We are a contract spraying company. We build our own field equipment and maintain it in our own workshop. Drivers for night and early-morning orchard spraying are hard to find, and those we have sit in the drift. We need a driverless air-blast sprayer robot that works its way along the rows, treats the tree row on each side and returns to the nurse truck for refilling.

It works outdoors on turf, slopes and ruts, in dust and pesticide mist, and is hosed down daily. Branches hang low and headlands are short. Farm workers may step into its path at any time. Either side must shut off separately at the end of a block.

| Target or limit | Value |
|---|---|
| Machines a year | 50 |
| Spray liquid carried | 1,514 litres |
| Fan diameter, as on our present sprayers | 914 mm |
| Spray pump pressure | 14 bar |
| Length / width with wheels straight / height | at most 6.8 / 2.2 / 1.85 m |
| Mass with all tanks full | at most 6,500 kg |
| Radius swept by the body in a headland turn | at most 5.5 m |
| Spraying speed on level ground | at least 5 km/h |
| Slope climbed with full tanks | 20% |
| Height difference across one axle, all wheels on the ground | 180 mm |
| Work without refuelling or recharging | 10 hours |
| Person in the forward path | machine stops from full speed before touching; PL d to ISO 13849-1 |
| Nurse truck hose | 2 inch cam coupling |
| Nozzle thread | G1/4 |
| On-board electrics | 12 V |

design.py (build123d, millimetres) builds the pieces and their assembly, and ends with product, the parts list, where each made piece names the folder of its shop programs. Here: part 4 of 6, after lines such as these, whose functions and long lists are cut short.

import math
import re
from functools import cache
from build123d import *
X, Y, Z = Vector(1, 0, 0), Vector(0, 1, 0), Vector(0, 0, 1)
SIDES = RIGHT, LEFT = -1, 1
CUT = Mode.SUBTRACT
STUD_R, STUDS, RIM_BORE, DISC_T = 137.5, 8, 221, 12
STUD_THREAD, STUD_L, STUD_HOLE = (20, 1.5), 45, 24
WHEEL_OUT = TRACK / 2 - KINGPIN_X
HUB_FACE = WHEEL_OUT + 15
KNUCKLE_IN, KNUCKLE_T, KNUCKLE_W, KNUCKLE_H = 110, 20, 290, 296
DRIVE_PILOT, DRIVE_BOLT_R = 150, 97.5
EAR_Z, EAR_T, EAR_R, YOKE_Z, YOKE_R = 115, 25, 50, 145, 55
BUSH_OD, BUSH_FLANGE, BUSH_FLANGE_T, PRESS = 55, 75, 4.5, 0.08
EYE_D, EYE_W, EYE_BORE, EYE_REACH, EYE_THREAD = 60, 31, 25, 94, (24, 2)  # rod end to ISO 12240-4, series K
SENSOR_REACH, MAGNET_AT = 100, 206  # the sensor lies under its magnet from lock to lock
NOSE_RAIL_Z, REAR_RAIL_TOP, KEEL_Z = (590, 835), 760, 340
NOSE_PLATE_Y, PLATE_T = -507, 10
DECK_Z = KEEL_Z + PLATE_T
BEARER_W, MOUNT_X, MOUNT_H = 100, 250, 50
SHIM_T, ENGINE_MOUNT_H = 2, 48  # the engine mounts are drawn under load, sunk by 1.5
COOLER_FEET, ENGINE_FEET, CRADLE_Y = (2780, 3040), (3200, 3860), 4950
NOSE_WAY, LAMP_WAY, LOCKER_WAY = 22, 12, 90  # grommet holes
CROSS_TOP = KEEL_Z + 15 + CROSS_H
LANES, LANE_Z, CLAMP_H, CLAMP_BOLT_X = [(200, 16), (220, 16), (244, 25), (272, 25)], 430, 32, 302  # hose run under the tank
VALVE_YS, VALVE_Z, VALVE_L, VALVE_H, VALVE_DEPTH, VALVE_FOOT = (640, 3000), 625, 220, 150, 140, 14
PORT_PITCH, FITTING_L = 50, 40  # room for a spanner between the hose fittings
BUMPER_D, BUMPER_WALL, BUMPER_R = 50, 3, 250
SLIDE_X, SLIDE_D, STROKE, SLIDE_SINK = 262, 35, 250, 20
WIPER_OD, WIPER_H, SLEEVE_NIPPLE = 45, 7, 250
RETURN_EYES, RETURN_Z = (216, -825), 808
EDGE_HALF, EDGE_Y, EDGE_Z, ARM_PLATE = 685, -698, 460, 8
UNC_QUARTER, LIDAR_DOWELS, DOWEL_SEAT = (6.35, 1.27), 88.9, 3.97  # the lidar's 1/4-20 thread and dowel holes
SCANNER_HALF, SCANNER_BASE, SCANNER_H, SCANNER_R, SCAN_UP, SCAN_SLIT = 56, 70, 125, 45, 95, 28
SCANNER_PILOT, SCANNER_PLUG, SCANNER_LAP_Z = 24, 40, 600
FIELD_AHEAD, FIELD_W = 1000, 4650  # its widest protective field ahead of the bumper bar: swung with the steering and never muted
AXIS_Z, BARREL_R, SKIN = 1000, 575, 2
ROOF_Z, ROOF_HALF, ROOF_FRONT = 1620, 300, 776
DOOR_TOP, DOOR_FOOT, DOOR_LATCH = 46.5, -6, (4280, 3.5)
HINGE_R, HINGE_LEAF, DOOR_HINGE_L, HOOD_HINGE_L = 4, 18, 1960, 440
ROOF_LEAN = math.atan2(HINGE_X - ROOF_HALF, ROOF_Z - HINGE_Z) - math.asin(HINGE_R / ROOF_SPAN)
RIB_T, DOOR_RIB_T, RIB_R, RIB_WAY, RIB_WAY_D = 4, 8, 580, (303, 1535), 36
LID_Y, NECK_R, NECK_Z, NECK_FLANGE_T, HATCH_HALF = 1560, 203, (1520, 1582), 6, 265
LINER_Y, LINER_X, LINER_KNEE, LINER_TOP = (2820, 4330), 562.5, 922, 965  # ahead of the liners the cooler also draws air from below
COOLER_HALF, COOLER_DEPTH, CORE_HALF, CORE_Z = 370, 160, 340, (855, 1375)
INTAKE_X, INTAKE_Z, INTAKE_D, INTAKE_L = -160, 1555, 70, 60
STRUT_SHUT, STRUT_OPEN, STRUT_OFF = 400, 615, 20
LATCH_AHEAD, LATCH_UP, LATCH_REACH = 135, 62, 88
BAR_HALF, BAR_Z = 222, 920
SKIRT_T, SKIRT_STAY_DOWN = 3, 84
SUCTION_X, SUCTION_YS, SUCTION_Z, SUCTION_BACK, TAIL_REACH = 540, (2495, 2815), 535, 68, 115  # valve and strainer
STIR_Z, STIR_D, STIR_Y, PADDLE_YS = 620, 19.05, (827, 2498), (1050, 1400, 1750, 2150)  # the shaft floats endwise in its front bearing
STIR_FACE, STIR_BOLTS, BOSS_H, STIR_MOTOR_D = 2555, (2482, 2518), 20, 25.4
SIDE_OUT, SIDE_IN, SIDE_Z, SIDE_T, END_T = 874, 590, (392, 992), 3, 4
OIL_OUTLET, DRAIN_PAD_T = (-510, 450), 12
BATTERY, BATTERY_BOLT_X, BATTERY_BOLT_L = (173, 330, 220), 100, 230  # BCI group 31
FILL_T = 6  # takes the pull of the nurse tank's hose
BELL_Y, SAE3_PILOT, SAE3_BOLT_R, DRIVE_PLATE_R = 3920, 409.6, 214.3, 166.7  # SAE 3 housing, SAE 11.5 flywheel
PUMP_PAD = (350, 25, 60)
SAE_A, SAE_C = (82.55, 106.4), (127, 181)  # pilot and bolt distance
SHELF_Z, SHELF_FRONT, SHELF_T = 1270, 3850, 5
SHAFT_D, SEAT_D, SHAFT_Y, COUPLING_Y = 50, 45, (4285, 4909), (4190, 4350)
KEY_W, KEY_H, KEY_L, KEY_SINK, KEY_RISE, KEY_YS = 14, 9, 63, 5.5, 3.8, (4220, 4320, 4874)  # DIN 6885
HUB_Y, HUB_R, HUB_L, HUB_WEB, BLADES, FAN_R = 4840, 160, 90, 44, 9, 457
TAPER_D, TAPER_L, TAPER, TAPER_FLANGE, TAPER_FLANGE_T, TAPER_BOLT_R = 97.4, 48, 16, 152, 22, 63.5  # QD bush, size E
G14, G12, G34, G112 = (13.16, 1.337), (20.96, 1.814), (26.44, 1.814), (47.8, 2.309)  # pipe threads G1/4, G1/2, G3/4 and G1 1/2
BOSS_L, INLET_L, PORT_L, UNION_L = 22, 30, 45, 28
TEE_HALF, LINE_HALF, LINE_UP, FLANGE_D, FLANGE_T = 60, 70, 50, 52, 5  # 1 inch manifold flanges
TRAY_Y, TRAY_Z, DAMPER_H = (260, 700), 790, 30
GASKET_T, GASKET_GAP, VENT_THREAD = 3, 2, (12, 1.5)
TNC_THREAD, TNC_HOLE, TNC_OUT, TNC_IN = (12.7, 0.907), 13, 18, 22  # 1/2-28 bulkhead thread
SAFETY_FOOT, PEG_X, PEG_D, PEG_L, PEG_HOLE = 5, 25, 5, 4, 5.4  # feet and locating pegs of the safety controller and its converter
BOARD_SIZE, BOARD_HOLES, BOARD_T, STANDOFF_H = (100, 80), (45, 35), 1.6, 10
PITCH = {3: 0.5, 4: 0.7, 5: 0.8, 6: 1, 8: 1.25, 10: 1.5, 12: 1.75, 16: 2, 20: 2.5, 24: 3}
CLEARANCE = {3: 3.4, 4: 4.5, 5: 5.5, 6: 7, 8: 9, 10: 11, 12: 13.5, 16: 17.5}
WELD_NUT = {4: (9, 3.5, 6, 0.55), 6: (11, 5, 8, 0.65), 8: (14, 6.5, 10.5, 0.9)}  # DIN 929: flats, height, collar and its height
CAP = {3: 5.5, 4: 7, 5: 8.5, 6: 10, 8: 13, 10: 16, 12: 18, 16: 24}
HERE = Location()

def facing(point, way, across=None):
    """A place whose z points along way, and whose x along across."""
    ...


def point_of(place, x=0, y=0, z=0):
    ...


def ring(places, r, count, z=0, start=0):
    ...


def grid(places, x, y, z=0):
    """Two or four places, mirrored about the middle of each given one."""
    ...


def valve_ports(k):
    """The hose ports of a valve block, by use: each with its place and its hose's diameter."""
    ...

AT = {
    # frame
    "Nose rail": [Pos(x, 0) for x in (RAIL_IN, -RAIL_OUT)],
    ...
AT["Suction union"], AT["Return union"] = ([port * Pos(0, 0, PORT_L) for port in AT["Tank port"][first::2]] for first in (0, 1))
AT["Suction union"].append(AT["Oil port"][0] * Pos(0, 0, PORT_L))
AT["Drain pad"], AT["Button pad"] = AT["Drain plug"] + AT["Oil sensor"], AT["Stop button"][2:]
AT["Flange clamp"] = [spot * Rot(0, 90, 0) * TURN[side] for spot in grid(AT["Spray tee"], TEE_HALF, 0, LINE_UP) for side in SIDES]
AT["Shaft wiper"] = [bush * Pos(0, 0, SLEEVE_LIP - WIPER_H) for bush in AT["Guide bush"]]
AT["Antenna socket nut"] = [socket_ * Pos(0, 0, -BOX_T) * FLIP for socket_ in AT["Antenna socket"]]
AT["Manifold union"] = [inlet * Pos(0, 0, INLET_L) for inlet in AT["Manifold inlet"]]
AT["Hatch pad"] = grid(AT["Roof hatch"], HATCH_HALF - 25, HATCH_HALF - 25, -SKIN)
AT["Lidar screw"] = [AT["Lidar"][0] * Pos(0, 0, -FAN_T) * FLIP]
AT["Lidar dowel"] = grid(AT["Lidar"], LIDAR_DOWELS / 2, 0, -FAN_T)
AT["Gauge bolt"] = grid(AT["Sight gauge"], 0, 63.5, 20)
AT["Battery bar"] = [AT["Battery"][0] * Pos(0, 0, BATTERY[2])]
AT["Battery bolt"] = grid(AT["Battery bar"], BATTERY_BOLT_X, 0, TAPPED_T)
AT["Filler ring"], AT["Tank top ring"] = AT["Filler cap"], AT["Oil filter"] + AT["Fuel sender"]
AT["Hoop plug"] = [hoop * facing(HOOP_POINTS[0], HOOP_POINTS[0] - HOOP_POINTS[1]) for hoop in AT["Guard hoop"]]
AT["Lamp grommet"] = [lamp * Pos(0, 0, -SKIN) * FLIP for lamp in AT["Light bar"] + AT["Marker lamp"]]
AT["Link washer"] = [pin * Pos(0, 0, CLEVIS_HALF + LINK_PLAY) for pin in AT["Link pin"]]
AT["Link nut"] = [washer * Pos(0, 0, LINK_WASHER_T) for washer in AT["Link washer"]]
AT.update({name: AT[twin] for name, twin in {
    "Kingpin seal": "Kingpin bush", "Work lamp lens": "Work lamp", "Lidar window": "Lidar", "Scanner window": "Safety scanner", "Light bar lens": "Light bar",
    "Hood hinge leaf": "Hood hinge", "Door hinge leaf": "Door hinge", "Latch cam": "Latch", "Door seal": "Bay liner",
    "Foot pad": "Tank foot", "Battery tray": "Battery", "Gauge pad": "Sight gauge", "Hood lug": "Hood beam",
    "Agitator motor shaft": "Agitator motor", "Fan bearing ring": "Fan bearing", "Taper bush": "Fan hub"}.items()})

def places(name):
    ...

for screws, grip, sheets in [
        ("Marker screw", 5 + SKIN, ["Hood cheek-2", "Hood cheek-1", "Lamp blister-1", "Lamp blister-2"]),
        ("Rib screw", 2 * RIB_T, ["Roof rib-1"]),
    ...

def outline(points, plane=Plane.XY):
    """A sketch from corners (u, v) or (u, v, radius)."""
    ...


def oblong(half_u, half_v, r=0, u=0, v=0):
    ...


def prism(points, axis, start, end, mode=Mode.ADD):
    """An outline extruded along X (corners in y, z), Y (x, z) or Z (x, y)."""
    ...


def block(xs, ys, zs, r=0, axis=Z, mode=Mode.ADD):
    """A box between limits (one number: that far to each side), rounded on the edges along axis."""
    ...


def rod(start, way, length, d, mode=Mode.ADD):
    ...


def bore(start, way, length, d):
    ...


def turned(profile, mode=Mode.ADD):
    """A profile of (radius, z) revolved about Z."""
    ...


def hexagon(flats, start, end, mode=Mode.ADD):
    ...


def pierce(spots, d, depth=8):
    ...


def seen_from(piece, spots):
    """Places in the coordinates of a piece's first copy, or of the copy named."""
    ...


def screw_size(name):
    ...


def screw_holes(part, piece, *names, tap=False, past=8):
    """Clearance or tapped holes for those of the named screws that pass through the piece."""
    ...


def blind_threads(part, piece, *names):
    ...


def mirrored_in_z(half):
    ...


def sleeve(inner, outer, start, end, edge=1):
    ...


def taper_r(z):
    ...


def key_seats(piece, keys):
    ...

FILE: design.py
# ---------------------------------------------------------------- bought: wheel drives and steering

def make_wheel_motor():
    seat = KNUCKLE_IN + KNUCKLE_T
    with BuildPart() as part:
        turned([(0, -65), (62, -65, 10), (62, -10), (70, -5), (70, KNUCKLE_IN), (DRIVE_PILOT / 2 - 0.05, KNUCKLE_IN + 3), (DRIVE_PILOT / 2 - 0.05, seat), (118, seat),
                (118, HUB_FACE - 20.1), (50, HUB_FACE - 20.1), (50, WHEEL_OUT + 80), (0, WHEEL_OUT + 80)])
        blind_threads(part, "Wheel motor", "Motor bolt")
    return part.part


def link_eye(neck, reach):
    rod(-X * EYE_W / 2, X, EYE_W, EYE_D)
    rod((0, 0, 0), Z, reach, neck)
    bore(-X * EYE_W / 2, X, EYE_W, EYE_BORE)


def make_kingpin_seal():
    with BuildPart() as part:
        turned([(0.485 * BUSH_FLANGE, 0), (44, 0), (42, 2), (46, YOKE_Z - EAR_Z - EAR_T), (0.485 * BUSH_FLANGE, BUSH_FLANGE_T)])
    return part.part


def make_shaft_wiper():
    lip, seat = SLIDE_D / 2 - 0.1, WIPER_OD / 2 + 0.1
    with BuildPart() as part:
        turned([(lip + 1, 0), (seat, 0), (seat, WIPER_H - 1), (lip + 2, WIPER_H - 1), (lip, WIPER_H - 0.3), (lip, WIPER_H - 1.5), (lip + 1, 4)])
    return part.part


def make_rod_end():
    with BuildPart() as part:
        link_eye(EYE_THREAD[0], EYE_REACH)
    return part.part


def make_steering_cylinder():
    with BuildPart() as part:
        link_eye(28, 66)
        turned([(0, 65), (37.5, 65, 5), (37.5, 330), (41, 330), (41, 365), (17.55, 365), (17.55, 322), (31.55, 322), (31.55, 76), (0, 76)])
        block(28, (33, 85), (120, 220), 4)  # load-holding valve
    return part.part


def make_steering_piston_rod():
    with BuildPart() as part:
        link_eye(28, 76)
        turned([(0, 75), (17.5, 75), (17.5, 352), (31.5, 352), (31.5, 388), (0, 388)])
    return part.part


def make_steering_angle_sensor():
    with BuildPart() as part:
        block(33, (-26, 10), (0, 5), 4)
        block(30, (-8, 8), (0, SENSOR_REACH), 6, Y)
        screw_holes(part, "Steering angle sensor", "Sensor screw")
    return part.part


def make_steering_magnet():
    with BuildPart() as part:
        rod((0, 0, 0), Z, 3, 10)
        chamfer(part.edges().filter_by(GeomType.CIRCLE), 0.15)
    return part.part


def strut_eye():
    rod(-X * STRUT_OFF, X, STRUT_OFF + 6, 22)
    rod((0, 0, 0), Z, 30, 10)
    bore(-X * STRUT_OFF, X, STRUT_OFF + 6, 12)


def strut_tube(length):
    with BuildPart() as part:
        strut_eye()
        turned([(0, 25), (14, 25, 3), (14, length, 3), (5.05, length), (5.05, length - 20), (12.05, length - 20), (12.05, 32), (0, 32)])
    return part.part


def strut_rod(length):
    with BuildPart() as part:
        strut_eye()
        turned([(0, 25), (5, 25), (5, length - 15), (12, length - 15), (12, length), (0, length)])
    return part.part


RETURN_TUBE, STRUT_TUBE = 520, 320


def make_return_gas_strut():
    return strut_tube(RETURN_TUBE)


def make_return_strut_rod():
    return strut_rod(RETURN_EYES[0] - RETURN_EYES[1] - RETURN_TUBE + 50)


def make_hood_gas_strut():
    return strut_tube(STRUT_TUBE)


def make_hood_strut_rod():
    return strut_rod(STRUT_OPEN - STRUT_TUBE + 35)


make_door_gas_strut, make_door_strut_rod = make_hood_gas_strut, make_hood_strut_rod


# ---------------------------------------------------------------- bought: lamps, sensors and body hardware

def footed(name, screws, foot, body, r=5):
    """A unit on a bolted base: both are (half length, half width, height)."""
    with BuildPart() as part:
        block(foot[0], foot[1], (0, foot[2]), r)
        block(body[0], body[1], (0, body[2]), r)
        screw_holes(part, name, screws)
    return part.part


def make_bumper_switch():
    return footed("Bumper switch", "Switch screw", (36, 15, 5), (18, 15, 50), 3)


def make_door_switch():
    with BuildPart() as part:
        add(footed("Door switch", "Door switch screw", (15, 36, 5), (15, 18, 30), 3))
        rod((0, 0, 17), X, 88, 18)
    return part.part


def make_horn():
    with BuildPart() as part:
        block((-11, 70), (-28, 12), (0, 3), 5)
        rod((62, -20, 15), -Y, 45, 72)
        bore((62, -40, 15), -Y, 25, 62)
        screw_holes(part, "Horn", "Horn screw")
    return part.part


def make_fill_panel():
    with BuildPart() as part:
        add(footed("Fill panel", "Locker unit screw", (58, 20, 4), (38, 24, 30)))
        block((-4, 32), 18, (29, 30), 2, mode=CUT)  # display
        rod((-21, 0, 30), Z, 5, 22)  # reset button
    return part.part


def make_bumper_plug():
    grip = BUMPER_D / 2 - BUMPER_WALL + 0.03
    with BuildPart() as part:
        turned([(0, -18), (grip - 1, -18), (grip, -15), (grip, 0), (BUMPER_D / 2, 0), (BUMPER_D / 2, 5, 4), (0, 5)])
    return part.part


make_hoop_plug = make_bumper_plug


def grommet(hole, way, wall):  # drawn with one lip and a tight waist, where the second lip snaps through
    with BuildPart() as part:
        turned([(way / 2, -wall), (0.51 * hole, -wall), (0.51 * hole, 0), (hole / 2 + 3, 0), (hole / 2 + 3, 3, 1.5), (way / 2, 3)])
    return part.part


def make_nose_grommet():
    return grommet(NOSE_WAY, 8, PLATE_T)


def make_lamp_grommet():
    return grommet(LAMP_WAY, 6, SKIN)


def make_rib_grommet():
    return grommet(RIB_WAY_D, RIB_WAY_D - 10, RIB_T)


def make_locker_grommet():
    return grommet(LOCKER_WAY, LOCKER_WAY - 12, END_T)


def make_baffle_grommet():
    return grommet(LOCKER_WAY, LOCKER_WAY - 12, SIDE_T)


def make_hose_clamp():  # its two halves are drawn as one
    with BuildPart() as part:
        block((LANES[0][0] - 14, CLAMP_BOLT_X + 14), 26, (0, CLAMP_H), 4)
        for x, d in LANES:
            bore((x, -26, LANE_Z - CROSS_TOP), Y, 52, d + 0.5)
        screw_holes(part, "Hose clamp", "Hose clamp screw")
    return part.part


def make_contact_edge():
    with BuildPart() as part:
        prism([(-36, 0), (36, 0), (36, 62, 22), (-36, 62, 22)], X, -EDGE_HALF, EDGE_HALF)
        blind_threads(part, "Contact edge", "Edge screw")
    return part.part


def make_work_lamp():
    with BuildPart() as part:
        block(45, 48, (0, 42), 14)
        blind_threads(part, "Work lamp", "Lamp screw")
    return part.part


def make_work_lamp_lens():
    with BuildPart() as part:
        block(41, 44, (42, 47), 12)
    return part.part


def make_light_bar():
    with BuildPart() as part:
        block(BAR_HALF + 3, 28, (0, 14), 12)
        blind_threads(part, "Light bar", "Light bar screw")
    return part.part


def make_light_bar_lens():
    with BuildPart() as part:
        block(BAR_HALF, 25, (14, 18), 10)
    return part.part


def make_marker_lamp():
    return footed("Marker lamp", "Marker screw", (64, 14, 5), (47, 13, 14))


def make_lidar():
    with BuildPart() as part:
        turned([(0, 0), (51.5, 0), (51.5, 19), (46, 19), (46, 57), (51.5, 57), (51.5, 72, 5), (0, 72)])
        pierce([HERE], UNC_QUARTER[0])
        pierce(grid([HERE], LIDAR_DOWELS / 2, 0), 4.2, 6)
    return part.part


def make_lidar_window():
    with BuildPart() as part:
        turned([(46, 19), (50.5, 19), (50.5, 57), (46, 57)])
    return part.part


SCANNER_PANE = oblong(1.5, SCAN_SLIT / 2, 0, SCANNER_R - 1.5, SCAN_UP)


def make_safety_scanner():
    pilot = SCANNER_PILOT / 2
    with BuildPart() as part:
        block(SCANNER_HALF, SCANNER_HALF, (0, SCANNER_BASE), 12)
        turned([(0, SCANNER_BASE), (SCANNER_R, SCANNER_BASE), (SCANNER_R, SCANNER_H, 5), (0, SCANNER_H)])
        turned(SCANNER_PANE, CUT)
        turned([(0, 0), (pilot, 0), (pilot, -5), (pilot - 1, -6), (0, -6)])
        rod((0, 0, 0), -Z, SCANNER_PLUG, 15)  # keyed M12 plug, eight ways
        blind_threads(part, "Safety scanner", "Scanner screw")
    return part.part


def make_scanner_window():
    with BuildPart() as part:
        turned(SCANNER_PANE)
    return part.part


def make_side_camera():
    with BuildPart() as part:
        block(28, 16, (-24, 0), 3)
        block(13, 9, (0, 3), 2)
        blind_threads(part, "Side camera", "Camera screw")
    return part.part


def make_front_camera():
    with BuildPart() as part:
        block(28, 16, (-24, 0), 3)
        rod((0, 0, 0), Z, 4, 22)
        blind_threads(part, "Front camera", "Camera screw")
    return part.part


def antenna(name, screws, profile):
    with BuildPart() as part:
        turned([(0, 0)] + profile)
        blind_threads(part, name, screws)
    return part.part


def make_satellite_antenna():
    return antenna("Satellite antenna", "Antenna screw", [(68, 0), (68, 32, 18), (25, 42, 90), (0, 42)])


def make_cellular_antenna():
    return antenna("Cellular antenna", "Antenna screw", [(58, 0), (55, 34, 10), (0, 34)])


def make_radio_antenna():
    return antenna("Radio antenna", "Stub screw", [(18, 0), (17, 52, 5), (0, 52)])


def hinge_half(length, moving, lean=0):
    """Half of a weld-on continuous hinge along X; the fixed half carries the pin."""
    knuckles = 2 * round(length / 110) + 1
    step = length / knuckles
    with BuildPart() as part:
        way = -1 if moving else 1
        leaf = [Vector(0, way * y, z).rotate(Axis.X, lean) for y, z in ((5, -HINGE_R), (HINGE_LEAF, -HINGE_R), (HINGE_LEAF, 1.5 - HINGE_R), (5, 1.5 - HINGE_R),
                                                                        (0, 1.5 - HINGE_R), (0, 0.2 - HINGE_R))]
        prism([(p.Y, p.Z) for p in leaf[:4]], X, -length / 2, length / 2)
        for k in range(moving, knuckles, 2):
            start = k * step - length / 2 + 0.1
            rod(X * start, X, step - 0.2, 2 * HINGE_R)
            prism([(p.Y, p.Z) for p in leaf[3:] + leaf[:1]], X, start, start + step - 0.2)
        if moving:
            bore(-X * length / 2, X, length, 4.1)
        else:
            rod(-X * length / 2, X, length, 4)
    return part.part


def make_hood_hinge():
    return hinge_half(HOOD_HINGE_L, False)


def make_hood_hinge_leaf():
    return hinge_half(HOOD_HINGE_L, True)


def make_door_hinge():
    return hinge_half(DOOR_HINGE_L, False, DOOR_TOP - math.degrees(ROOF_LEAN))


def make_door_hinge_leaf():
    return hinge_half(DOOR_HINGE_L, True)


def make_latch():
    with BuildPart() as part:
        block(43, 52, (0, 10), 14)
        block(23, 39, (-18, 0), 5)
        block(24, 36, (3, 10), 16, mode=CUT)
        bore(Z * 3, -Z, 21, 20.1)
        blind_threads(part, "Latch", "Latch screw")
    return part.part


def make_latch_cam():
    toe = -LATCH_REACH - 4.1
    with BuildPart() as part:
        block(3, 9, (0, 12), 2)
        rod(Z * 3, -Z, 26, 20)
        prism([(-12, 12, 8), (-20, toe - 9, 4), (10, toe - 9, 2), (10, toe), (-4.1, toe), (-4.1, -40), (12, -12), (12, 12, 8)], Z, -25, -21)
    return part.part


def make_hood_seal():
    with BuildPart() as part:
        block(140, (-13, 1.2), (-SKIRT_T - 2, 2), 2, X)  # drawn free: the shut hood squeezes the bulb by a fifth
        block(140, (-13, -5), (-SKIRT_T, 0), mode=CUT)
    return part.part


def make_door_seal():
    half = (LINER_Y[1] - LINER_Y[0]) / 2
    with BuildPart() as part:
        block((LINER_X, BARREL_R), half, (LINER_TOP - 20, LINER_TOP - 3))
        rod((0, -half, AXIS_Z), Y, 2 * half, 2 * (BARREL_R - SKIN + 1.5), Mode.INTERSECT)  # drawn free: the shut door squeezes it by 1.5
    return part.part


def make_stop_button():
    with BuildPart() as part:
        add(footed("Stop button", "Stop button screw", (58, 22, 4), (36, 30, 80)))
        turned([(0, 80), (11, 80), (11, 95), (20, 97), (20, 110, 6), (0, 110)])
    return part.part


# ---------------------------------------------------------------- bought: tank fittings and spray line

def make_tank_lid():
    with BuildPart() as part:
        turned([(NECK_R - 10, 0), (NECK_R + 30, 0), (NECK_R + 30, 8), (NECK_R + 5, 8), (NECK_R, 20), (40, 20), (36, 28), (0, 28), (0, 14), (NECK_R - 10, 14)])
        screw_holes(part, "Tank lid", "Lid screw")
    return part.part


def make_agitator_bearing():
    with BuildPart() as part:
        rod((0, 0, 0), -Z, 30, 36)
        hexagon(46, 0, 14)
        bore(Z * 3.2, -Z, 34, STIR_D + 0.1)
    return part.part


def make_gland_body():
    with BuildPart() as part:
        rod((0, 0, 0), -Z, 22, 36)
        hexagon(46, 0, 48)
        bore(Z * 2, Z, 46, 30)
        bore(Z * 2, -Z, 24, STIR_D + 0.1)
    return part.part


def make_packing_ring():  # soft braid, which the packing nut squeezes onto the shaft
    with BuildPart() as part:
        rod((0, 0, 0), Z, 5, 30)
        bore((0, 0, 0), Z, 5, STIR_D)
    return part.part


def make_gland_lock_nut():
    with BuildPart() as part:
        hexagon(41, 0, 4)
        bore((0, 0, 0), Z, 4, 30)
    return part.part


def make_packing_nut():
    with BuildPart() as part:
        rod((0, 0, 0), Z, 24, 30)
        hexagon(36, 24, 32)
        bore((0, 0, 0), Z, 32, STIR_D + 0.3)
    return part.part


def make_agitator_motor():
    with BuildPart() as part:
        block(66, 46, (0, 16), 30)
        turned([(0, -5), (SAE_A[0] / 2, -5), (SAE_A[0] / 2, 0), (42, 0), (42, 140, 6), (0, 140)])
        block(28, (-50, 0), (30, 85), 4)
        bore(Z * 60, -Z, 65, STIR_MOTOR_D + 0.1)
        screw_holes(part, "Agitator motor", "Agitator motor bolt")
    return part.part


def make_agitator_motor_shaft():
    with BuildPart() as part:
        rod(Z * 59.9, -Z, 112, STIR_MOTOR_D)
        pierce(seen_from("Agitator motor", places("Cross bolt")), 6.2, 50)
    return part.part


def make_sight_gauge():
    with BuildPart() as part:
        block(19, 82, (0, 20), 10)
        block(8, 44, (16, 20), 4, mode=CUT)
        pierce(seen_from("Sight gauge", AT["Gauge bolt"]), CLEARANCE[10], 40)
    return part.part


def make_filler_cap():
    with BuildPart() as part:
        turned([(0, -60), (25, -60), (25, 0), (54, 0), (54, 4), (26, 4), (26, 47), (36, 47), (36, 84, 6), (0, 84)])
        screw_holes(part, "Filler cap", "Filler screw")
    return part.part


def make_oil_filter():
    with BuildPart() as part:
        add(footed("Oil filter", "Tank top screw", (74, 58, 10), (52, 56, 70), 20))
        rod((0, 0, 0), -Z, 260, 88)
        hexagon(32, 70, 84)
    return part.part


def make_fuel_sender():
    with BuildPart() as part:
        add(footed("Fuel sender", "Tank top screw", (74, 58, 10), (45, 50, 45), 20))
        rod((0, 0, 0), -Z, 570, 40)
    return part.part


def make_fill_valve():
    with BuildPart() as part:
        block(54, 54, (0, 14), 10)
        turned([(22, -48), (31.5, -48), (31.5, -36), (27, -28), (31.5, -20), (31.5, 0), (46, 14), (46, 85), (26, 95), (26, 130), (22, 130)])
        rod((0, 40, 50), Y, 35, 16)
        block((-14, 135), (70, 78), (37, 63), 6, Y)
        blind_threads(part, "Fill valve", "Fill valve screw")
    return part.part


def pipe_fitting(flats, high):
    rod((0, 0, 0), -Z, DRAIN_PAD_T, G12[0])
    hexagon(flats, 0, high)


def make_drain_plug():
    with BuildPart() as part:
        pipe_fitting(27, 8)
    return part.part


def make_drain_cock():
    with BuildPart() as part:
        pipe_fitting(27, 50)
        rod((0, 0, 50), Z, 20, 16)
        rod((0, 0, 28), -Y, 22, 10)
        block(20, (-27, -20), (23, 33), 3, Y)
        bore(Z * 40, Z, 30, 12)
    return part.part


def make_level_sensor():
    with BuildPart() as part:
        pipe_fitting(27, 10)
        rod((0, 0, 0), Z, 60, 24)
    return part.part


def make_oil_sensor():
    with BuildPart() as part:
        pipe_fitting(27, 8)
        rod((0, 0, 0), Z, 30, 22)
    return part.part


def suction_unit():
    """Foot and hose tails of a unit in the suction line; the crimped sleeves are drawn on the tails."""
    block(48, (-SUCTION_BACK, 10 - SUCTION_BACK), (-25, 76), 8, Y)
    block(25, (-SUCTION_BACK, 0), 22)
    rod(-X * TAIL_REACH, X, 2 * TAIL_REACH, 44)
    for side in SIDES:
        rod(X * side * TAIL_REACH, -X * side, 50, 56)


def make_tank_valve():
    with BuildPart() as part:
        suction_unit()
        rod(-X * 45, X, 90, 82)
        rod((0, 0, 0), Y, 58, 20)
        block((-14, 130), (54, 62), 13, 6, Y)  # lever
        screw_holes(part, "Tank valve", "Strainer bolt")
    return part.part


def make_strainer():  # the bowl unscrews downward, in the open beside the frame
    with BuildPart() as part:
        suction_unit()
        turned([(0, -175), (11, -175), (11, -145), (47, -145, 15), (52, -35), (55, -35), (55, 40, 10), (0, 40)])
        screw_holes(part, "Strainer", "Strainer bolt")
    return part.part


def make_spray_pump():
    line = SUCTION_Z - DECK_Z
    with BuildPart() as part:
        block(95, (-25, 95), (0, 10), 8)
        block(35, (-10, 80), (0, line))
        for y, length, d in ((-150, 65, 56), (-85, 60, 230), (-25, 90, 100), (65, 110, 115)):
            rod((0, y, line), Y, length, d)
        rod((0, -55, line + 94), Y, 95, 40)
        screw_holes(part, "Spray pump", "Spray pump bolt")
    return part.part


def line_unit(name, head):
    with BuildPart() as part:
        add(footed(name, "Spray line bolt", (30, 70, 6), (38, 38, 85)))
        rod((-LINE_HALF, 0, LINE_UP), X, 2 * LINE_HALF, 40)
        block(head[0], head[1], (85, 85 + head[2]), 10)
    return part.part


def make_pressure_regulator():
    return line_unit("Pressure regulator", (48, 42, 75))


def make_flowmeter():
    return line_unit("Flowmeter", (25, 25, 25))


def line_flanges(half):
    for side in SIDES:
        rod((side * half, 0, LINE_UP), -X * side, FLANGE_T, FLANGE_D)


def make_section_valve():
    with BuildPart() as part:
        add(line_unit("Section valve", (42, 40, 70)))
        line_flanges(LINE_HALF)
    return part.part


def make_flange_clamp():  # one of a clamp's two shells; its draw screw is drawn as one with it
    r = FLANGE_D / 2
    with BuildPart() as part:
        revolve(outline(mirrored_in_z([(r, FLANGE_T), (21, FLANGE_T), (21, FLANGE_T + 2), (r + 2, FLANGE_T + 2)]), Plane.XZ), Axis.Z, 180)
        for side in SIDES:
            block((side * (r + 1), side * (r + 15)), (0, 4), FLANGE_T + 2)
        rod((r + 9, 4, 0), Y, 5, CAP[5])
    return part.part


def hose_union(size, flats, depth, hose):
    with BuildPart() as part:
        hexagon(flats, -depth, 6)
        rod((0, 0, 0), Z, UNION_L, hose + 2)
        bore((0, 0, 0), -Z, depth, size[0])
        bore((0, 0, 0), Z, UNION_L, round(0.75 * hose))
    return part.part


def make_suction_union():
    return hose_union(G112, 55, 20, 50)


def make_return_union():
    return hose_union(G112, 55, 20, 32)


def make_manifold_union():
    return hose_union(G34, 30, 14, 19)


def make_spray_tee():
    with BuildPart() as part:
        rod((-TEE_HALF, 0, LINE_UP), X, 2 * TEE_HALF, 40)
        rod((0, 0, LINE_UP), Z, 50, 30)
        line_flanges(TEE_HALF)
    return part.part


def make_nozzle():
    with BuildPart() as part:
        turned([(0, -8), (G14[0] / 2, -8), (G14[0] / 2, 0), (8, 0), (8, 30), (11, 30), (11, 44), (6, 48), (0, 48)])
        hexagon(17, 0, 8)
        bore(Z * -8, Z, 48, 6)
        bore(Z * 40, Z, 8, 1.5)
    return part.part


# ---------------------------------------------------------------- bought: engine, hydraulics and fan drive

def make_engine():
    foot_z = REAR_RAIL_TOP + MOUNT_H - AXIS_Z
    with BuildPart() as part:
        block(165, (-770, -120), (-150, 280), 25, Y)  # block
        block(135, (-595, -130), (-270, -140), 30, Y)  # sump
        block(125, (-750, -170), (270, 400), 15)  # head
        block(100, (-735, -185), (390, 480), 30, Y)  # rocker cover
        rod((0, 0, 0), -Y, 121, 450)  # flywheel housing
        for y in ENGINE_FEET:
            block(MOUNT_X + 40, (y - BELL_Y - 45, y - BELL_Y + 45), (foot_z, foot_z + 15), 15)
            block(190, (y - BELL_Y - 30, y - BELL_Y + 30), (foot_z, -100))
        rod((0, -770, 0), -Y, 40, 180)  # crank pulley
        rod((0, -770, 120), -Y, 125, 110)  # cooling fan
        add([Pos(0, -875, 120) * Rot(0, 360 * k / 7, 0) * Pos(0, 0, 140) * Rot(0, 0, 25) * Solid.make_box(100, 4, 200, Plane((-50, -2, -100))) for k in range(7)])
        rod((-225, -770, 170), Y, 170, 140)  # alternator
        rod((-205, -400, -60), Y, 230, 105)  # starter
        rod((150, -680, 330), Y, 460, 70)  # exhaust manifold
        rod((225, -500, 340), Y, 200, 140)  # turbocharger
        rod((200, -620, -40), Z, 190, 95)  # oil filter
        block((-200, -160), (-540, -290), (60, 240), 8, X)  # engine controller
        bore((0, 0, 0), -Y, 100, SAE3_PILOT)
        bore((0, 0, 0), -Y, 400, 80.1)
        screw_holes(part, "Engine", "Mount bolt")
        blind_threads(part, "Engine", "Bell bolt")
    return part.part


def make_flywheel():
    with BuildPart() as part:
        turned([(0, -399.9), (40, -399.9), (40, -90), (190, -90), (190, -34), (176.25, -34), (176.25, -40), (0, -40)])
        blind_threads(part, "Flywheel", "Drive plate bolt")
    return part.part


def make_clutch_case():  # gears on the input shaft drive both pump pads, whether the clutch is in or out
    pilot, (out, face, up) = SAE3_PILOT / 2 - 0.05, PUMP_PAD
    with BuildPart() as part:
        turned([(0, -6), (pilot, -6), (pilot, 0), (225, 0), (225, 10), (200, 10), (196, 60), (125, 60), (125, 200, 15), (55, 205), (55, 235), (0, 235)])
        block(out + 90, (-up - 120, 120 - up), (face, face + 85), 70)
        turned([(0, -6), (190, -6), (186, 50), (110, 50), (110, 185), (SHAFT_D / 2 + 0.05, 185), (SHAFT_D / 2 + 0.05, 235), (0, 235)], CUT)
        for side, (spigot, _) in ((LEFT, SAE_C), (RIGHT, SAE_A)):
            bore((side * out, -up, face), Z, 14, spigot + 0.1)
        pierce(ring([HERE], SAE3_BOLT_R, 12, 70, 15), 22, 50)
        pierce(ring([HERE], DRIVE_PLATE_R, 8, 80), 28, 35)
        screw_holes(part, "Clutch case", "Bell bolt")
        blind_threads(part, "Clutch case", "Travel pump bolt", "Auxiliary pump bolt")
    return part.part


def make_clutch_rotor():
    with BuildPart() as part:
        turned([(0, -40), (176.2, -40), (176.2, -30), (45, -30), (45, 70), (100, 70), (100, 184.9), (SHAFT_D / 2 - 0.02, 184.9), (SHAFT_D / 2 - 0.02, 335), (0, 335)])
        key_seats("Clutch rotor", AT["Key"][:1])
        screw_holes(part, "Clutch rotor", "Drive plate bolt")
    return part.part


def make_flexible_coupling():
    length = COUPLING_Y[1] - COUPLING_Y[0]
    with BuildPart() as part:
        half = [(SHAFT_D / 2, 0, 0), (75, 0, 0), (75, 27, 0), (108, 27, 0), (108, 42, 0), (127, 42, 16)]
        turned(half + [(r, length - z, corner) for r, z, corner in reversed(half)])
        block(KEY_W / 2, (0, -SHAFT_D / 2 - KEY_RISE), (0, length), mode=CUT)
        pierce(seen_from("Flexible coupling", [spot * Pos(0, 0, 14) for spot in places("Coupling set screw")]), 10, 25)
    return part.part


def make_fan_bearing():
    with BuildPart() as part:
        block(71.5, 71.5, (0, 19), 16)
        turned([(0, 0), (58, 0), (58, 40, 6), (0, 40)])
        bore((0, 0, 0), Z, 40, 70.1)
        screw_holes(part, "Fan bearing", "Bearing bolt")
    return part.part


def make_fan_bearing_ring():
    with BuildPart() as part:
        turned(sleeve(SHAFT_D, 70, 4, 56))
        pierce(seen_from("Fan bearing", places("Bearing set screw")[:1]), 10, 12)
    return part.part


def make_taper_bush():  # its three bolts draw it into the hub, and it closes on the shaft
    length = TAPER_L + TAPER_FLANGE_T
    with BuildPart() as part:
        turned([(SEAT_D / 2 - 0.02, 0), (taper_r(0), 0), (taper_r(TAPER_L), TAPER_L), (TAPER_FLANGE / 2, TAPER_L), (TAPER_FLANGE / 2, length), (SEAT_D / 2 - 0.02, length)])
        block((0, SEAT_D / 2 + KEY_RISE), KEY_W / 2, (0, length), mode=CUT)
        block((-TAPER_FLANGE, 0), 1.5, (0, length), mode=CUT)
        screw_holes(part, "Taper bush", "Taper bush bolt")
    return part.part


def make_fan_blade():  # turning anticlockwise as seen from behind, it blows forward onto the deflector
    span = FAN_R - HUB_R
    with BuildPart() as part:
        for z, chord, thick, pitch in ((6, 66, 19, 48), (60, 135, 14, 42), (180, 150, 10, 32), (span, 140, 6, 24)):
            with BuildSketch(Plane.XY.offset(z)):
                Polygon((-chord / 2, 0), (-chord / 5, -thick / 3), (chord / 4, -thick / 3), (chord / 2, 0), (chord / 4, 2 * thick / 3), (-chord / 5, thick / 2),
                        align=None, rotation=pitch - 90)
        loft()
        block(42, 36, (-6, 10), 6)
        rod((-100, 0, -HUB_R), X, 200, 2 * FAN_R - 1, Mode.INTERSECT)
        bore((-100, 0, -HUB_R), X, 200, 2 * HUB_R)
        screw_holes(part, "Fan blade", "Blade bolt")
    return part.part


def make_cooler_pack():  # the three cores stand one behind another, each over the whole face of 0.35 m2
    reach, base, half = (COOLER_FEET[1] - COOLER_FEET[0]) / 2, REAR_RAIL_TOP + MOUNT_H, COOLER_DEPTH / 2
    with BuildPart() as part:
        block(COOLER_HALF, half, (14, 600), 25, Y)
        for side in SIDES:
            block((side * (MOUNT_X - 35), side * (MOUNT_X + 35)), reach + 30, (0, 15), 8)
        block(CORE_HALF, (-half, 8 - half), tuple(z - base for z in CORE_Z), mode=CUT)
        rod((-305, 0, 200), -Y, half, 38)  # oil outlet
        rod((0, half, AXIS_Z + 120 - base), Y, 70, 520)
        bore((0, half, AXIS_Z + 120 - base), Y, 70, 510)
        screw_holes(part, "Cooler pack", "Mount bolt")
        blind_threads(part, "Cooler pack", "Baffle screw")
    return part.part


def make_travel_pump():
    with BuildPart() as part:
        block(72, 110, (0, 22), 45)
        rod((0, 0, 0), -Z, 12, SAE_C[0])
        block(72, 68, (0, 420), 20)
        for z in (90, 270):  # swashplate controls
            block((60, 100), 45, (z, z + 100), 6)
        screw_holes(part, "Travel pump", "Travel pump bolt")
    return part.part


def make_auxiliary_pump():
    with BuildPart() as part:
        add(footed("Auxiliary pump", "Auxiliary pump bolt", (50, 66, 10), (48, 42, 230), 22))
        rod((0, 0, 0), -Z, 6, SAE_A[0])
    return part.part


def valve_block(name, k):
    with BuildPart() as part:
        add(footed(name, "Valve block bolt", (VALVE_L / 2, VALVE_H / 2 + 24, VALVE_FOOT), (VALVE_L / 2, VALVE_H / 2, VALVE_DEPTH)))
        for coil in grid([facing((-VALVE_L / 2, 0, VALVE_DEPTH / 2), -X)], 30, 35):
            rod(coil.position, -X, 45, 38)
        for spot, d in sum(valve_ports(k).values(), []):
            add(seen_from(name, [spot])[0] * hose_fitting(d))
    return part.part


@cache
def hose_fitting(d):
    with BuildPart(mode=Mode.PRIVATE) as part:
        hexagon(d + 11, 0, 18)
        rod((0, 0, 0), Z, FITTING_L, d + 5)
    return part.part


def make_front_valve_block():
    return valve_block("Front valve block", 0)


def make_valve_block():
    return valve_block("Valve block", 1)


def canister(d, length, lift, half, spread):
    rod((0, -length / 2, lift), Y, length, d)
    for y in (-spread, spread):
        block(half + 14, (y - 18, y + 18), (0, 12), 5)
        block(0.35 * d, (y - 14, y + 14), (0, lift))
        rod((0, y - 14, lift), Y, 28, d + 6)


def make_exhaust_unit():
    with BuildPart() as part:
        canister(240, 500, 140, 138, 150)
        rod((0, 170, 200), Z, ROOF_Z - SHELF_Z - 200, 76)
        bore((0, 170, 270), Z, 100, 72)
        screw_holes(part, "Exhaust unit", "Shelf unit bolt")
    return part.part


def make_air_cleaner():
    with BuildPart() as part:
        canister(190, 400, 115, 112, 90)
        block(40, (115, 195), (115, INTAKE_Z - SHELF_Z + 40), 20, X)  # inlet elbow
        rod((0, 130, INTAKE_Z - SHELF_Z), -Y, 70, INTAKE_D)
        screw_holes(part, "Air cleaner", "Shelf unit bolt")
    return part.part


def make_urea_tank():
    with BuildPart() as part:
        add(footed("Urea tank", "Urea tank bolt", (210, 65, 6), (175, 115, 230), 14))
        rod((175, 0, 150), X, 35, 60)  # filler cap
    return part.part


# ---------------------------------------------------------------- bought: electrics

def make_battery():
    with BuildPart() as part:
        block(BATTERY[0] / 2, BATTERY[1] / 2, (0, BATTERY[2]), 5)
        for y in (-125, 125):
            rod((0, y, BATTERY[2]), Z, 18, 18)
    return part.part


def make_isolator():
    with BuildPart() as part:
        block(35, 52, (0, 16), 8)
        block(34, 32, (0, 50), 5)
        rod((0, 0, 0), -Z, 8, 58)
        block(8, 26, (-28, 0), 4)  # the handle stands outside the locker
        blind_threads(part, "Isolator", "Isolator screw")
    return part.part


def make_fuse_box():
    return footed("Fuse box", "Fuse box screw", (70, 78, 5), (90, 56, 65))

def make_box_vent():
    with BuildPart() as part:
        hexagon(17, 0, 7)
        rod((0, 0, 0), -Z, 8, VENT_THREAD[0])
    return part.part


def make_loom_socket():
    with BuildPart() as part:
        add(footed("Loom socket", "Socket screw", (70, 28, 5), (52, 22, 28)))
        block(50, 20, (-16, 0), 6)
    return part.part


def make_antenna_socket():
    with BuildPart() as part:
        rod(-Z * TNC_IN, Z, TNC_IN + TNC_OUT, 11)
        rod((0, 0, 0), -Z, 10, TNC_THREAD[0])
        hexagon(17.5, 0, 3)
    return part.part


def make_autonomy_computer():
    with BuildPart() as part:
        add(footed("Autonomy computer", "Module screw", (120, 60, 3), (102, 70, 70)))
        for x in range(-84, 85, 14):
            block((x - 4, x + 4), 70, (55, 70), mode=CUT)
    return part.part


def make_machine_controller():
    return footed("Machine controller", "Module screw", (105, 40, 3), (87, 50, 48))


def make_rear_module():
    return footed("Rear module", "Rear module screw", (107, 40, 5), (87, 55, 55))


def make_radio():
    return footed("Radio", "Module screw", (70, 25, 3), (52, 35, 36))


def make_converter():
    return footed("Converter", "Module screw", (70, 25, 3), (52, 32, 40))


def pegged(name, foot, body):
    """A module on a bolted base, with two locating pegs under it."""
    with BuildPart() as part:
        add(footed(name, "Safety module screw", (*foot, SAFETY_FOOT), body))
        for side in SIDES:
            rod(X * side * PEG_X, -Z, PEG_L, PEG_D)
        chamfer(part.edges().group_by(Axis.Z)[0], 0.8)
    return part.part


def make_safety_controller():
    return pegged("Safety controller", (76, 18), (56, 22, 100))


def make_boost_converter():
    return pegged("Boost converter", (53, 14), (34, 16, 25))


def make_slope_sensor():
    return footed("Slope sensor", "Module screw", (33, 14, 3), (20, 18, 22))


# ---------------------------------------------------------------- parts list

STEEL, STAINLESS, ALUMINIUM = "structural steel S355", "stainless steel 304", "aluminium 5052-H32"
BLACK, BRIGHT, ZINC, PLASTIC, RUBBER = "black paint", "stainless steel", "zinc steel", "black plastic", "black rubber"

MADE = [
    (STEEL, BLACK, ["Nose rail", "Left rear rail", "Right rear rail", "Belly rail", "Cross tube", "Skid plate", "Outrigger", "Nose plate", "Hinge beam", "Axle hanger", "Strut post",
                    "Bulkhead", "Pump deck", "Electronics tray", "Bearer", "Rear plate", "Tail bar", "Guide sleeve", "Axle beam", "Yoke web", "Yoke plate", "Cylinder lug",
                    "Web gusset", "Rocking stop", "Sleeve stay", "Pivot saddle", "Pivot boss", "Knuckle plate", "Knuckle ear", "Steering arm", "Bumper lug", "Edge arm", "Edge carrier",
                    "Suction bracket"]),
    ("mild steel S235", BLACK, ["Bumper bar", "Guard hoop", "Fuel tank wrap", "Fuel tank back", "Oil tank wrap", "Oil tank back", "Tank end", "Gauge end", "Tank pad",
                                "Filler ring", "Tank top ring", "Guard pad", "Battery tray", "Battery bar", "Shelf gusset",
                                "Outlet end", "Oil port", "Drain pad", "Urea tank pad", "Button pad", "Cooler baffle", "Intake spigot",
                                "Gauge pad", "Side baffle", "Guard stay", "Locker wrap", "Locker front", "Locker rear", "Bay liner", "Bay shelf", "Scanner bracket"]),
    ("alloy steel 42CrMo4", "blackened steel", ["Kingpin", "Pivot pin", "Link pin"]),
    ("steel C45", ZINC, ["Tie rod", "Fan shaft"]),
    ("phosphor bronze", "bronze", ["Kingpin bush", "Pivot bush", "Guide bush"]),
    (STAINLESS, BRIGHT, ["Hood", "Hood cheek", "Side panel", "Handle", "Pod face", "Pod bezel", "Pod cap", "Hood lug", "Apron", "Right skirt", "Left skirt", "Lidar bracket", "Lidar shelf", "Lidar prow",
                         "Bumper shaft", "End washer", "Front roof", "Rear roof", "Roof rib", "Roof rail", "Roof hatch", "Hatch pad", "Lamp blister", "Right door",
                         "Left door", "Door rib", "Tank shell", "Tank head front", "Tank head rear", "Baffle", "Tank neck", "Neck flange", "Tank band", "Tank foot", "Tank port",
                         "Agitator boss", "Agitator bracket", "Agitator shaft", "Agitator coupling", "Left paddle", "Right paddle", "Fuel tank skin", "Oil tank skin",
                         "Locker cover", "Right filter guard", "Left filter guard", "Fill bracket", "Fan wall", "Deflector", "Bearing disc", "Vane", "Fan drum", "Outlet lip",
                         "Inlet lip", "Guard wire", "Drum cradle", "Fan grille", "Manifold", "Manifold cap", "Manifold inlet", "Nozzle boss", "Hood beam", "Skirt stay",
                         "Door tube", "Tank leg", "Foot spacer", "Head stiffener", "Paddle saddle", "Nose bar", "Hood gusset", "Sump trough", "Sump front", "Sump rear", "Sump pad",
                         "Engine shim", "Outlet blank", "Grille rib", "Grille cap"]),
    ("aluminium 6061-T6", "aluminium", ["Fan hub"]),
    (ALUMINIUM, "aluminium", ["Box deck", "Lid spacer"]),
    (ALUMINIUM, BLACK, ["Box tub", "Box end", "Box rim", "Box lid"]),  # the coat radiates the modules' heat; the deck's seat is masked
    ("rubber EPDM", RUBBER, ["Foot pad", "Baffle seal"]),
    ("foam", RUBBER, ["Box gasket"]),  # closed-cell EPDM
    ("FR4", "green plastic", ["Stop relay board"]),
]


def thread(d, start, end, male=False, pitch=None):
    ends = [[0, 0, p] if isinstance(p, (int, float)) else [round(v, 3) for v in p] for p in (start, end)]
    return {"male": male, "d": d, "pitch": pitch or PITCH[d], "from": ends[0], "to": ends[1]}


def tapped_for(piece, screws, grip, count=None):
    """The tapped holes of a bought unit; grip is what each screw clamps."""
    d, length = screw_size(screws)
    return [thread(d, point_of(spot, z=-grip), point_of(spot, z=-length - 2)) for spot in seen_from(piece, places(screws)[slice(*count or [None])])]


WHEEL = "wheel 280/70 R20 lugged tyre on 9 x 20 rim, 8 holes on 275"
WHEEL_DRIVE = "hydraulic wheel drive 3500 N m: 28 cm3 axial-piston motor 350 bar, planetary gearbox 25:1, taper roller bearings, spring brake 200 N m, two-track speed encoder"
RAM = "hydraulic cylinder 63 bore, 35 rod, 210 stroke, 160 bar, with load-holding valve"
DIESEL = "diesel engine 3.8 L 129 kW Stage V, SAE 3 housing, with starter, alternator 14 V 120 A and J1939 controller with speed encoder"
CLUTCH = "hydraulic PTO clutch SAE 3 / 11.5, 800 N m, with live pump drives SAE C and SAE A, valve and pressure sensor"
ENGINE_MOUNT, MOUNT_THREADS = "captive engine mount, M12, %d N/mm, %d kN", [thread(12, 0, -19, True), thread(12, ENGINE_MOUNT_H, ENGINE_MOUNT_H - 19)]
ORBITAL = "hydraulic orbital motor 50 cm3, SAE A, with speed encoder"
FLANGE_UNIT, GLAND = "sealed stainless flange ball bearing SUCF210", "agitator packing gland 3/4 in with six rings"
PIPE_THREAD = [thread(G12[0], 0, -DRAIN_PAD_T, True, G12[1])]
LIDAR, WORK_LAMP, LIGHT_BAR = "lidar scanner, 16 lines, 12 V 8 W", "LED work lamp 12 V 24 W", "LED light bar 12 V 60 W"
SCANNER = f"outdoor safety laser scanner, IEC 61496-3 type 3, PL d, range 4 m, 90 ms, two safe outputs, IP67, 24 V 7 W, protective field set {FIELD_AHEAD} ahead and up to {FIELD_W} wide"
LATCH, HINGE = "quarter-turn hook latch with detent", "weld-on stainless continuous hinge, %d long"
RETURN_STRUT, HOOD_STRUT, DOOR_STRUT = "gas strut 100 N, 450 stroke", "gas strut 1300 N, 250 stroke", "gas strut 600 N, 250 stroke"

BOUGHT = {  # what it is, finish, kg, threads
    "Tyre": (WHEEL, RUBBER, 56),
    "Rim": (WHEEL, BLACK, 34),
    "Wheel motor": (WHEEL_DRIVE, BLACK, 52, tapped_for("Wheel motor", "Motor bolt", KNUCKLE_T, [8])),
    "Wheel hub": (WHEEL_DRIVE, BLACK, 34, [thread(STUD_THREAD[0], point_of(stud), point_of(stud, z=STUD_L), True, STUD_THREAD[1]) for stud in ring([HERE], STUD_R, STUDS, HUB_FACE)]),
    "Wheel nut": ("wheel nut DIN 74361-H M20 x 1.5, class 10, with captive washer", ZINC, 0.13, [thread(STUD_THREAD[0], 0, 27, pitch=STUD_THREAD[1])]),
    "Steering cylinder": (RAM, BLACK, 8),
    "Steering piston rod": (RAM, "chrome", 3.6),
    "Rod end": ("ball rod end, 25 bore, M24 x 2", ZINC, 0.6, [thread(EYE_THREAD[0], 37, EYE_REACH, True, EYE_THREAD[1])]),
    "Link washer": ("heavy washer DIN 7349, 21 x 44 x 8", ZINC, 0.074),
    "Kingpin seal": ("V-ring lip seal 75, rubber NBR", RUBBER, 0.01),
    "Shaft wiper": ("wiper lip seal 35 x 45 x 7, rubber NBR", RUBBER, 0.005),
    "Grease nipple": ("grease nipple M8", ZINC, 0.006, [thread(8, 0, -6, True)]),
    "Steering angle sensor": ("magnetoresistive arc encoder, 100 degrees, 12 V", PLASTIC, 0.12),
    "Front valve block": ("hydraulic valve block 350 bar with face-seal hose fittings: flushing, steering and brake valves, 12 V 40 W", ZINC, 31),
    "Valve block": ("hydraulic valve block 350 bar with face-seal hose fittings: flushing, steering, brake, relief and auxiliary valves, 12 V 40 W", ZINC, 32),
    "Engine": (DIESEL, "#b3261e paint", 400, tapped_for("Engine", "Bell bolt", 10)),
    "Flywheel": (DIESEL, "cast iron", 55, tapped_for("Flywheel", "Drive plate bolt", 10)),
    "Clutch case": (CLUTCH, "dark grey paint", 85, tapped_for("Clutch case", "Travel pump bolt", 22) + tapped_for("Clutch case", "Auxiliary pump bolt", 10)),
    "Clutch rotor": (CLUTCH, "steel", 38),
    "Rubber mount": ("bobbin mount 75 x 50, M12, 3 kN", RUBBER, 0.5, [thread(12, 0, -19, True), thread(12, MOUNT_H, MOUNT_H - 19)]),
    # 1.0 kN on each front mount and 2.2 kN on each rear one sink them alike; a bump of 1 g at full torque offsets the coupling by 1.7 mm
    "Front engine mount": (ENGINE_MOUNT % (650, 4), ZINC, 0.9, MOUNT_THREADS),
    "Rear engine mount": (ENGINE_MOUNT % (1500, 9), ZINC, 0.9, MOUNT_THREADS),
    "Cooler pack": ("radiator, charge-air and oil cooler pack", "aluminium", 75, tapped_for("Cooler pack", "Baffle screw", SIDE_T)),
    "Travel pump": ("tandem swashplate hydraulic pump 2 x 45 cm3, 350 bar, SAE C", BLACK, 59),
    "Auxiliary pump": ("double hydraulic gear pump 22 + 11 cm3, 160 bar, SAE A", "aluminium", 9),
    "Exhaust unit": ("Stage V exhaust treatment unit with tailpipe", BRIGHT, 42),
    "Air cleaner": ("engine air cleaner with bands", PLASTIC, 6),
    "Urea tank": ("urea tank 17 L with filler cap, level sensor and dosing pump 12 V", "white plastic", 7),
    "Flexible coupling": ("flexible tyre coupling F100, 50 bores, 675 N m, 2.6 mm offset", "blackened steel", 21, [
        thread(10, point_of(spot, z=36), point_of(spot, z=-9.7)) for spot in seen_from("Flexible coupling", places("Coupling set screw"))]),
    "Key": ("parallel key DIN 6885 A 14 x 9 x 63", "steel", 0.059),
    "Taper bush": ("split taper bush QD E, steel, 45 bore with keyway", "blackened steel", 4.9),
    "Fan bearing": (FLANGE_UNIT, BRIGHT, 2.2),
    "Fan bearing ring": (FLANGE_UNIT, BRIGHT, 0.7, [thread(10, (35, 0, 48), (SHAFT_D / 2, 0, 48))]),
    "Fan blade": ("cast aluminium axial fan blade, 914 mm rotor", "aluminium", 1.1),
    "Nozzle": ("ceramic hollow-cone nozzle on drip-stop body, G1/4", "brass", 0.08, [thread(G14[0], 0, -8, True, G14[1])]),
    "Suction union": ("hose union G1 1/2 with gasket, 38 bore, crimped", BRIGHT, 0.3, [thread(G112[0], -20, 0, pitch=G112[1])]),
    "Return union": ("hose union G1 1/2 with gasket, 24 bore, crimped", BRIGHT, 0.3, [thread(G112[0], -20, 0, pitch=G112[1])]),
    "Manifold union": ("hose union G3/4 with gasket, crimped", BRIGHT, 0.08, [thread(G34[0], -14, 0, pitch=G34[1])]),
    "Spray tee": ("flanged inlet tee for section valves, with O-rings", PLASTIC, 0.2),
    "Flange clamp": ("stainless two-shell flange clamp 1 in with its screws, 20 bar", BRIGHT, 0.045),
    "Tank valve": ("shut-off ball valve 1.5 in with hose tails", PLASTIC, 1),
    "Drain cock": ("stainless ball drain cock G1/2", BRIGHT, 0.2, PIPE_THREAD),
    "Drain plug": ("drain plug G1/2 with sealing ring", ZINC, 0.07, PIPE_THREAD),
    "Level sensor": ("hydrostatic level sensor 160 mbar, G1/2, 12 V", BRIGHT, 0.18, PIPE_THREAD),
    "Oil sensor": ("oil temperature sensor G1/2, 12 V", PLASTIC, 0.06, PIPE_THREAD),
    "Fill panel": ("sealed level display with full-tank buzzer and reset button, 12 V 2 W", PLASTIC, 0.15),
    "Strainer": ("line strainer 2 in, 20 mesh, with drain cock and hose tails", PLASTIC, 2),
    "Spray pump": ("stainless centrifugal spray pump 14 bar with hydraulic motor and silicon carbide seal", BRIGHT, 24),
    "Pressure regulator": ("regulating valve 1.5 in, 12 V 20 W", PLASTIC, 2.5),
    "Flowmeter": ("flowmeter with pressure sensor, 12 V 2 W", PLASTIC, 1.2),
    "Section valve": ("motorised ball valve 1 in, 12 V 20 W", PLASTIC, 2),
    "Fill valve": ("ball valve with 2 in cam coupling", BRIGHT, 4, tapped_for("Fill valve", "Fill valve screw", FILL_T)),
    "Tank lid": ("vented tank lid 406 with ring and nitrile gasket", PLASTIC, 1.8),
    "Agitator bearing": ("agitator end bearing 3/4 in", "brass", 0.4, [thread(36, 0, -30, True, 2)]),
    "Gland body": (GLAND, "brass", 0.6, [thread(36, 0, -22, True, 2), thread(30, 48, 30, pitch=1.5)]),
    "Packing ring": (GLAND, "dark grey plastic", 0.003),
    "Packing nut": (GLAND, "brass", 0.14, [thread(30, 24, 0, True, 1.5)]),
    "Gland lock nut": ("brass lock nut M30 x 1.5", "brass", 0.03, [thread(30, 0, 4, pitch=1.5)]),
    "Agitator motor": (ORBITAL, BLACK, 6),
    "Agitator motor shaft": (ORBITAL, "steel", 0.25),
    "Sight gauge": ("oil level gauge, 127 centres", PLASTIC, 0.2),
    "Filler cap": ("filler neck with breather cap", PLASTIC, 0.4),
    "Oil filter": ("tank-top return oil filter", "aluminium", 4),
    "Fuel sender": ("fuel pick-up with level sender", "aluminium", 1.5),
    "Battery": ("lead battery 12 V 105 Ah, group 31", PLASTIC, 28),
    "Isolator": ("battery isolator switch 12 V 300 A", "#c0281e plastic", 0.4, tapped_for("Isolator", "Isolator screw", END_T)),
    "Fuse box": ("sealed fuse and relay box 12 V 100 A", PLASTIC, 1.2),
    "Rear module": ("sealed CAN input and output module 12 V 5 W", "aluminium", 1.2),
    "Autonomy computer": ("fanless autonomy computer with inertial unit, 12 V 60 W", "aluminium", 3),
    "Machine controller": ("mobile machine controller 12 V 10 W", "aluminium", 1.2),
    "Radio": ("mesh and cellular radio 12 V 10 W", "aluminium", 0.4),
    "Converter": ("isolated converter 12 V to 12 V 15 A", "aluminium", 0.5),
    "Safety controller": ("safety controller PL d with encoder and slope sensor inputs and two force-guided relay contacts of 6 A, 20 ms, 24 V 4 W", "#d8b400 plastic", 0.35),
    "Boost converter": ("converter 12 V to 24 V 0.8 A", "aluminium", 0.08),
    "Slope sensor": ("two-channel slope sensor with gyroscope, PL d, 24 V 1 W", "#d8b400 plastic", 0.07),
    "Loom socket": ("keyed bulkhead connector IP67, 48 ways", PLASTIC, 0.2),
    "Antenna socket": ("TNC bulkhead connector 50 ohm, jack to jack, IP67", "brass", 0.025, [thread(TNC_THREAD[0], 0, -10, True, TNC_THREAD[1])]),
    "Antenna socket nut": ("panel lock nut 1/2-28", "brass", 0.002, [thread(TNC_THREAD[0], 0, 3, pitch=TNC_THREAD[1])]),
    "Box vent": ("membrane vent plug M12 x 1.5, IP67", PLASTIC, 0.003, [thread(VENT_THREAD[0], 0, -8, True, VENT_THREAD[1])]),
    "Box damper": ("bobbin mount 30 x 25, M8", RUBBER, 0.05, [thread(8, 0, -11, True), thread(8, DAMPER_H, DAMPER_H - 11)]),
    "Standoff": ("hexagon spacer M3 x 10, male and female", "brass", 0.002, [thread(3, 0, -5, True), thread(3, STANDOFF_H, STANDOFF_H - 7)]),
    "Stop button": ("emergency stop button in box, two normally closed contacts", "#c0281e plastic", 0.3),
    "Bumper switch": ("inductive safety switch 12 V", "#d8b400 plastic", 0.1),
    "Door switch": ("inductive safety switch 12 V, M18 barrel on a foot", "#d8b400 plastic", 0.12),
    "Horn": ("warning horn 12 V 30 W", PLASTIC, 0.25),
    "Bumper plug": ("ribbed tube plug 50", PLASTIC, 0.02),
    "Hoop plug": ("ribbed tube plug 50", PLASTIC, 0.02),
    "Nose grommet": ("rubber grommet for a 22 hole", RUBBER, 0.005),
    "Lamp grommet": ("rubber grommet for a 12 hole", RUBBER, 0.001),
    "Rib grommet": ("rubber grommet for a 36 hole", RUBBER, 0.005),
    "Locker grommet": ("rubber grommet for a 90 hole", RUBBER, 0.016),
    "Baffle grommet": ("rubber grommet for a 90 hole", RUBBER, 0.014),
    "Hose clamp": ("split four-way hose clamp, polypropylene", PLASTIC, 0.13),
    "Contact edge": ("pressure-sensitive safety bumper, 1370 long, two channels", "#a9a9a4 plastic", 2.5, tapped_for("Contact edge", "Edge screw", ARM_PLATE)),
    "Lidar": (LIDAR, "aluminium", 0.78, [thread(UNC_QUARTER[0], 0, 8, pitch=UNC_QUARTER[1])]),
    "Lidar window": (LIDAR, "#1f4a4f plastic", 0.05),
    "Safety scanner": (SCANNER, BLACK, 1.1, tapped_for("Safety scanner", "Scanner screw", ARM_PLATE)),
    "Scanner window": (SCANNER, PLASTIC, 0.03),
    "Work lamp": (WORK_LAMP, BLACK, 0.5, tapped_for("Work lamp", "Lamp screw", PLATE_T, [2])),
    "Work lamp lens": (WORK_LAMP, "white plastic", 0.04),
    "Light bar": (LIGHT_BAR, "aluminium", 0.8, tapped_for("Light bar", "Light bar screw", SKIN)),
    "Light bar lens": (LIGHT_BAR, "white plastic", 0.1),
    "Marker lamp": ("LED marker lamp 12 V 3 W", "white plastic", 0.06),
    "Side camera": ("sealed camera 12 V 2 W", PLASTIC, 0.08, tapped_for("Side camera", "Camera screw", 2 * SKIN, [2])),
    "Front camera": ("sealed wide-angle camera 12 V 2 W", PLASTIC, 0.08, tapped_for("Front camera", "Camera screw", 2 * SKIN, [8, 10])),
    "Satellite antenna": ("GNSS dome antenna", "#2f9a5a plastic", 0.45, tapped_for("Satellite antenna", "Antenna screw", SKIN, [2])),
    "Cellular antenna": ("cellular puck antenna", PLASTIC, 0.3, tapped_for("Cellular antenna", "Antenna screw", SKIN, [4, 6])),
    "Radio antenna": ("stub antenna 900 MHz and 2.4 GHz", PLASTIC, 0.06, tapped_for("Radio antenna", "Stub screw", SKIN, [2])),
    "Hood hinge": (HINGE % HOOD_HINGE_L, BRIGHT, 0.2),
    "Hood hinge leaf": (HINGE % HOOD_HINGE_L, BRIGHT, 0.13),
    "Door hinge": (HINGE % DOOR_HINGE_L, BRIGHT, 0.85),
    "Door hinge leaf": (HINGE % DOOR_HINGE_L, BRIGHT, 0.6),
    "Latch": (LATCH, PLASTIC, 0.25, tapped_for("Latch", "Latch screw", SKIN, [2])),
    "Latch cam": (LATCH, BLACK, 0.12),
    "Hood seal": ("clip-on edge seal, rubber EPDM", RUBBER, 0.02),
    "Door seal": ("self-adhesive D seal, rubber EPDM", RUBBER, 0.25),
    "Return gas strut": (RETURN_STRUT, BLACK, 0.7),
    "Return strut rod": (RETURN_STRUT, "chrome", 0.4),
    "Hood gas strut": (HOOD_STRUT, BLACK, 0.5),
    "Hood strut rod": (HOOD_STRUT, "chrome", 0.25),
    "Door gas strut": (DOOR_STRUT, BLACK, 0.5),
    "Door strut rod": (DOOR_STRUT, "chrome", 0.25),
    **{f"Weld nut M{d}": (f"weld nut DIN 929 M{d}, stainless", BRIGHT, d ** 3 / 80000, [thread(d, -rise, high - rise)]) for d, (_, high, _, rise) in WELD_NUT.items()},
    "Battery bolt": ("hexagon bolt M8 x 230, thread lock", ZINC, 0.1, [thread(8, 40 - BATTERY_BOLT_L, -BATTERY_BOLT_L, True)]),
    "Gauge bolt": ("hollow bolt M10 x 35 of the level gauge, with sealing rings", ZINC, 0.028, [thread(10, -15, -35, True)]),
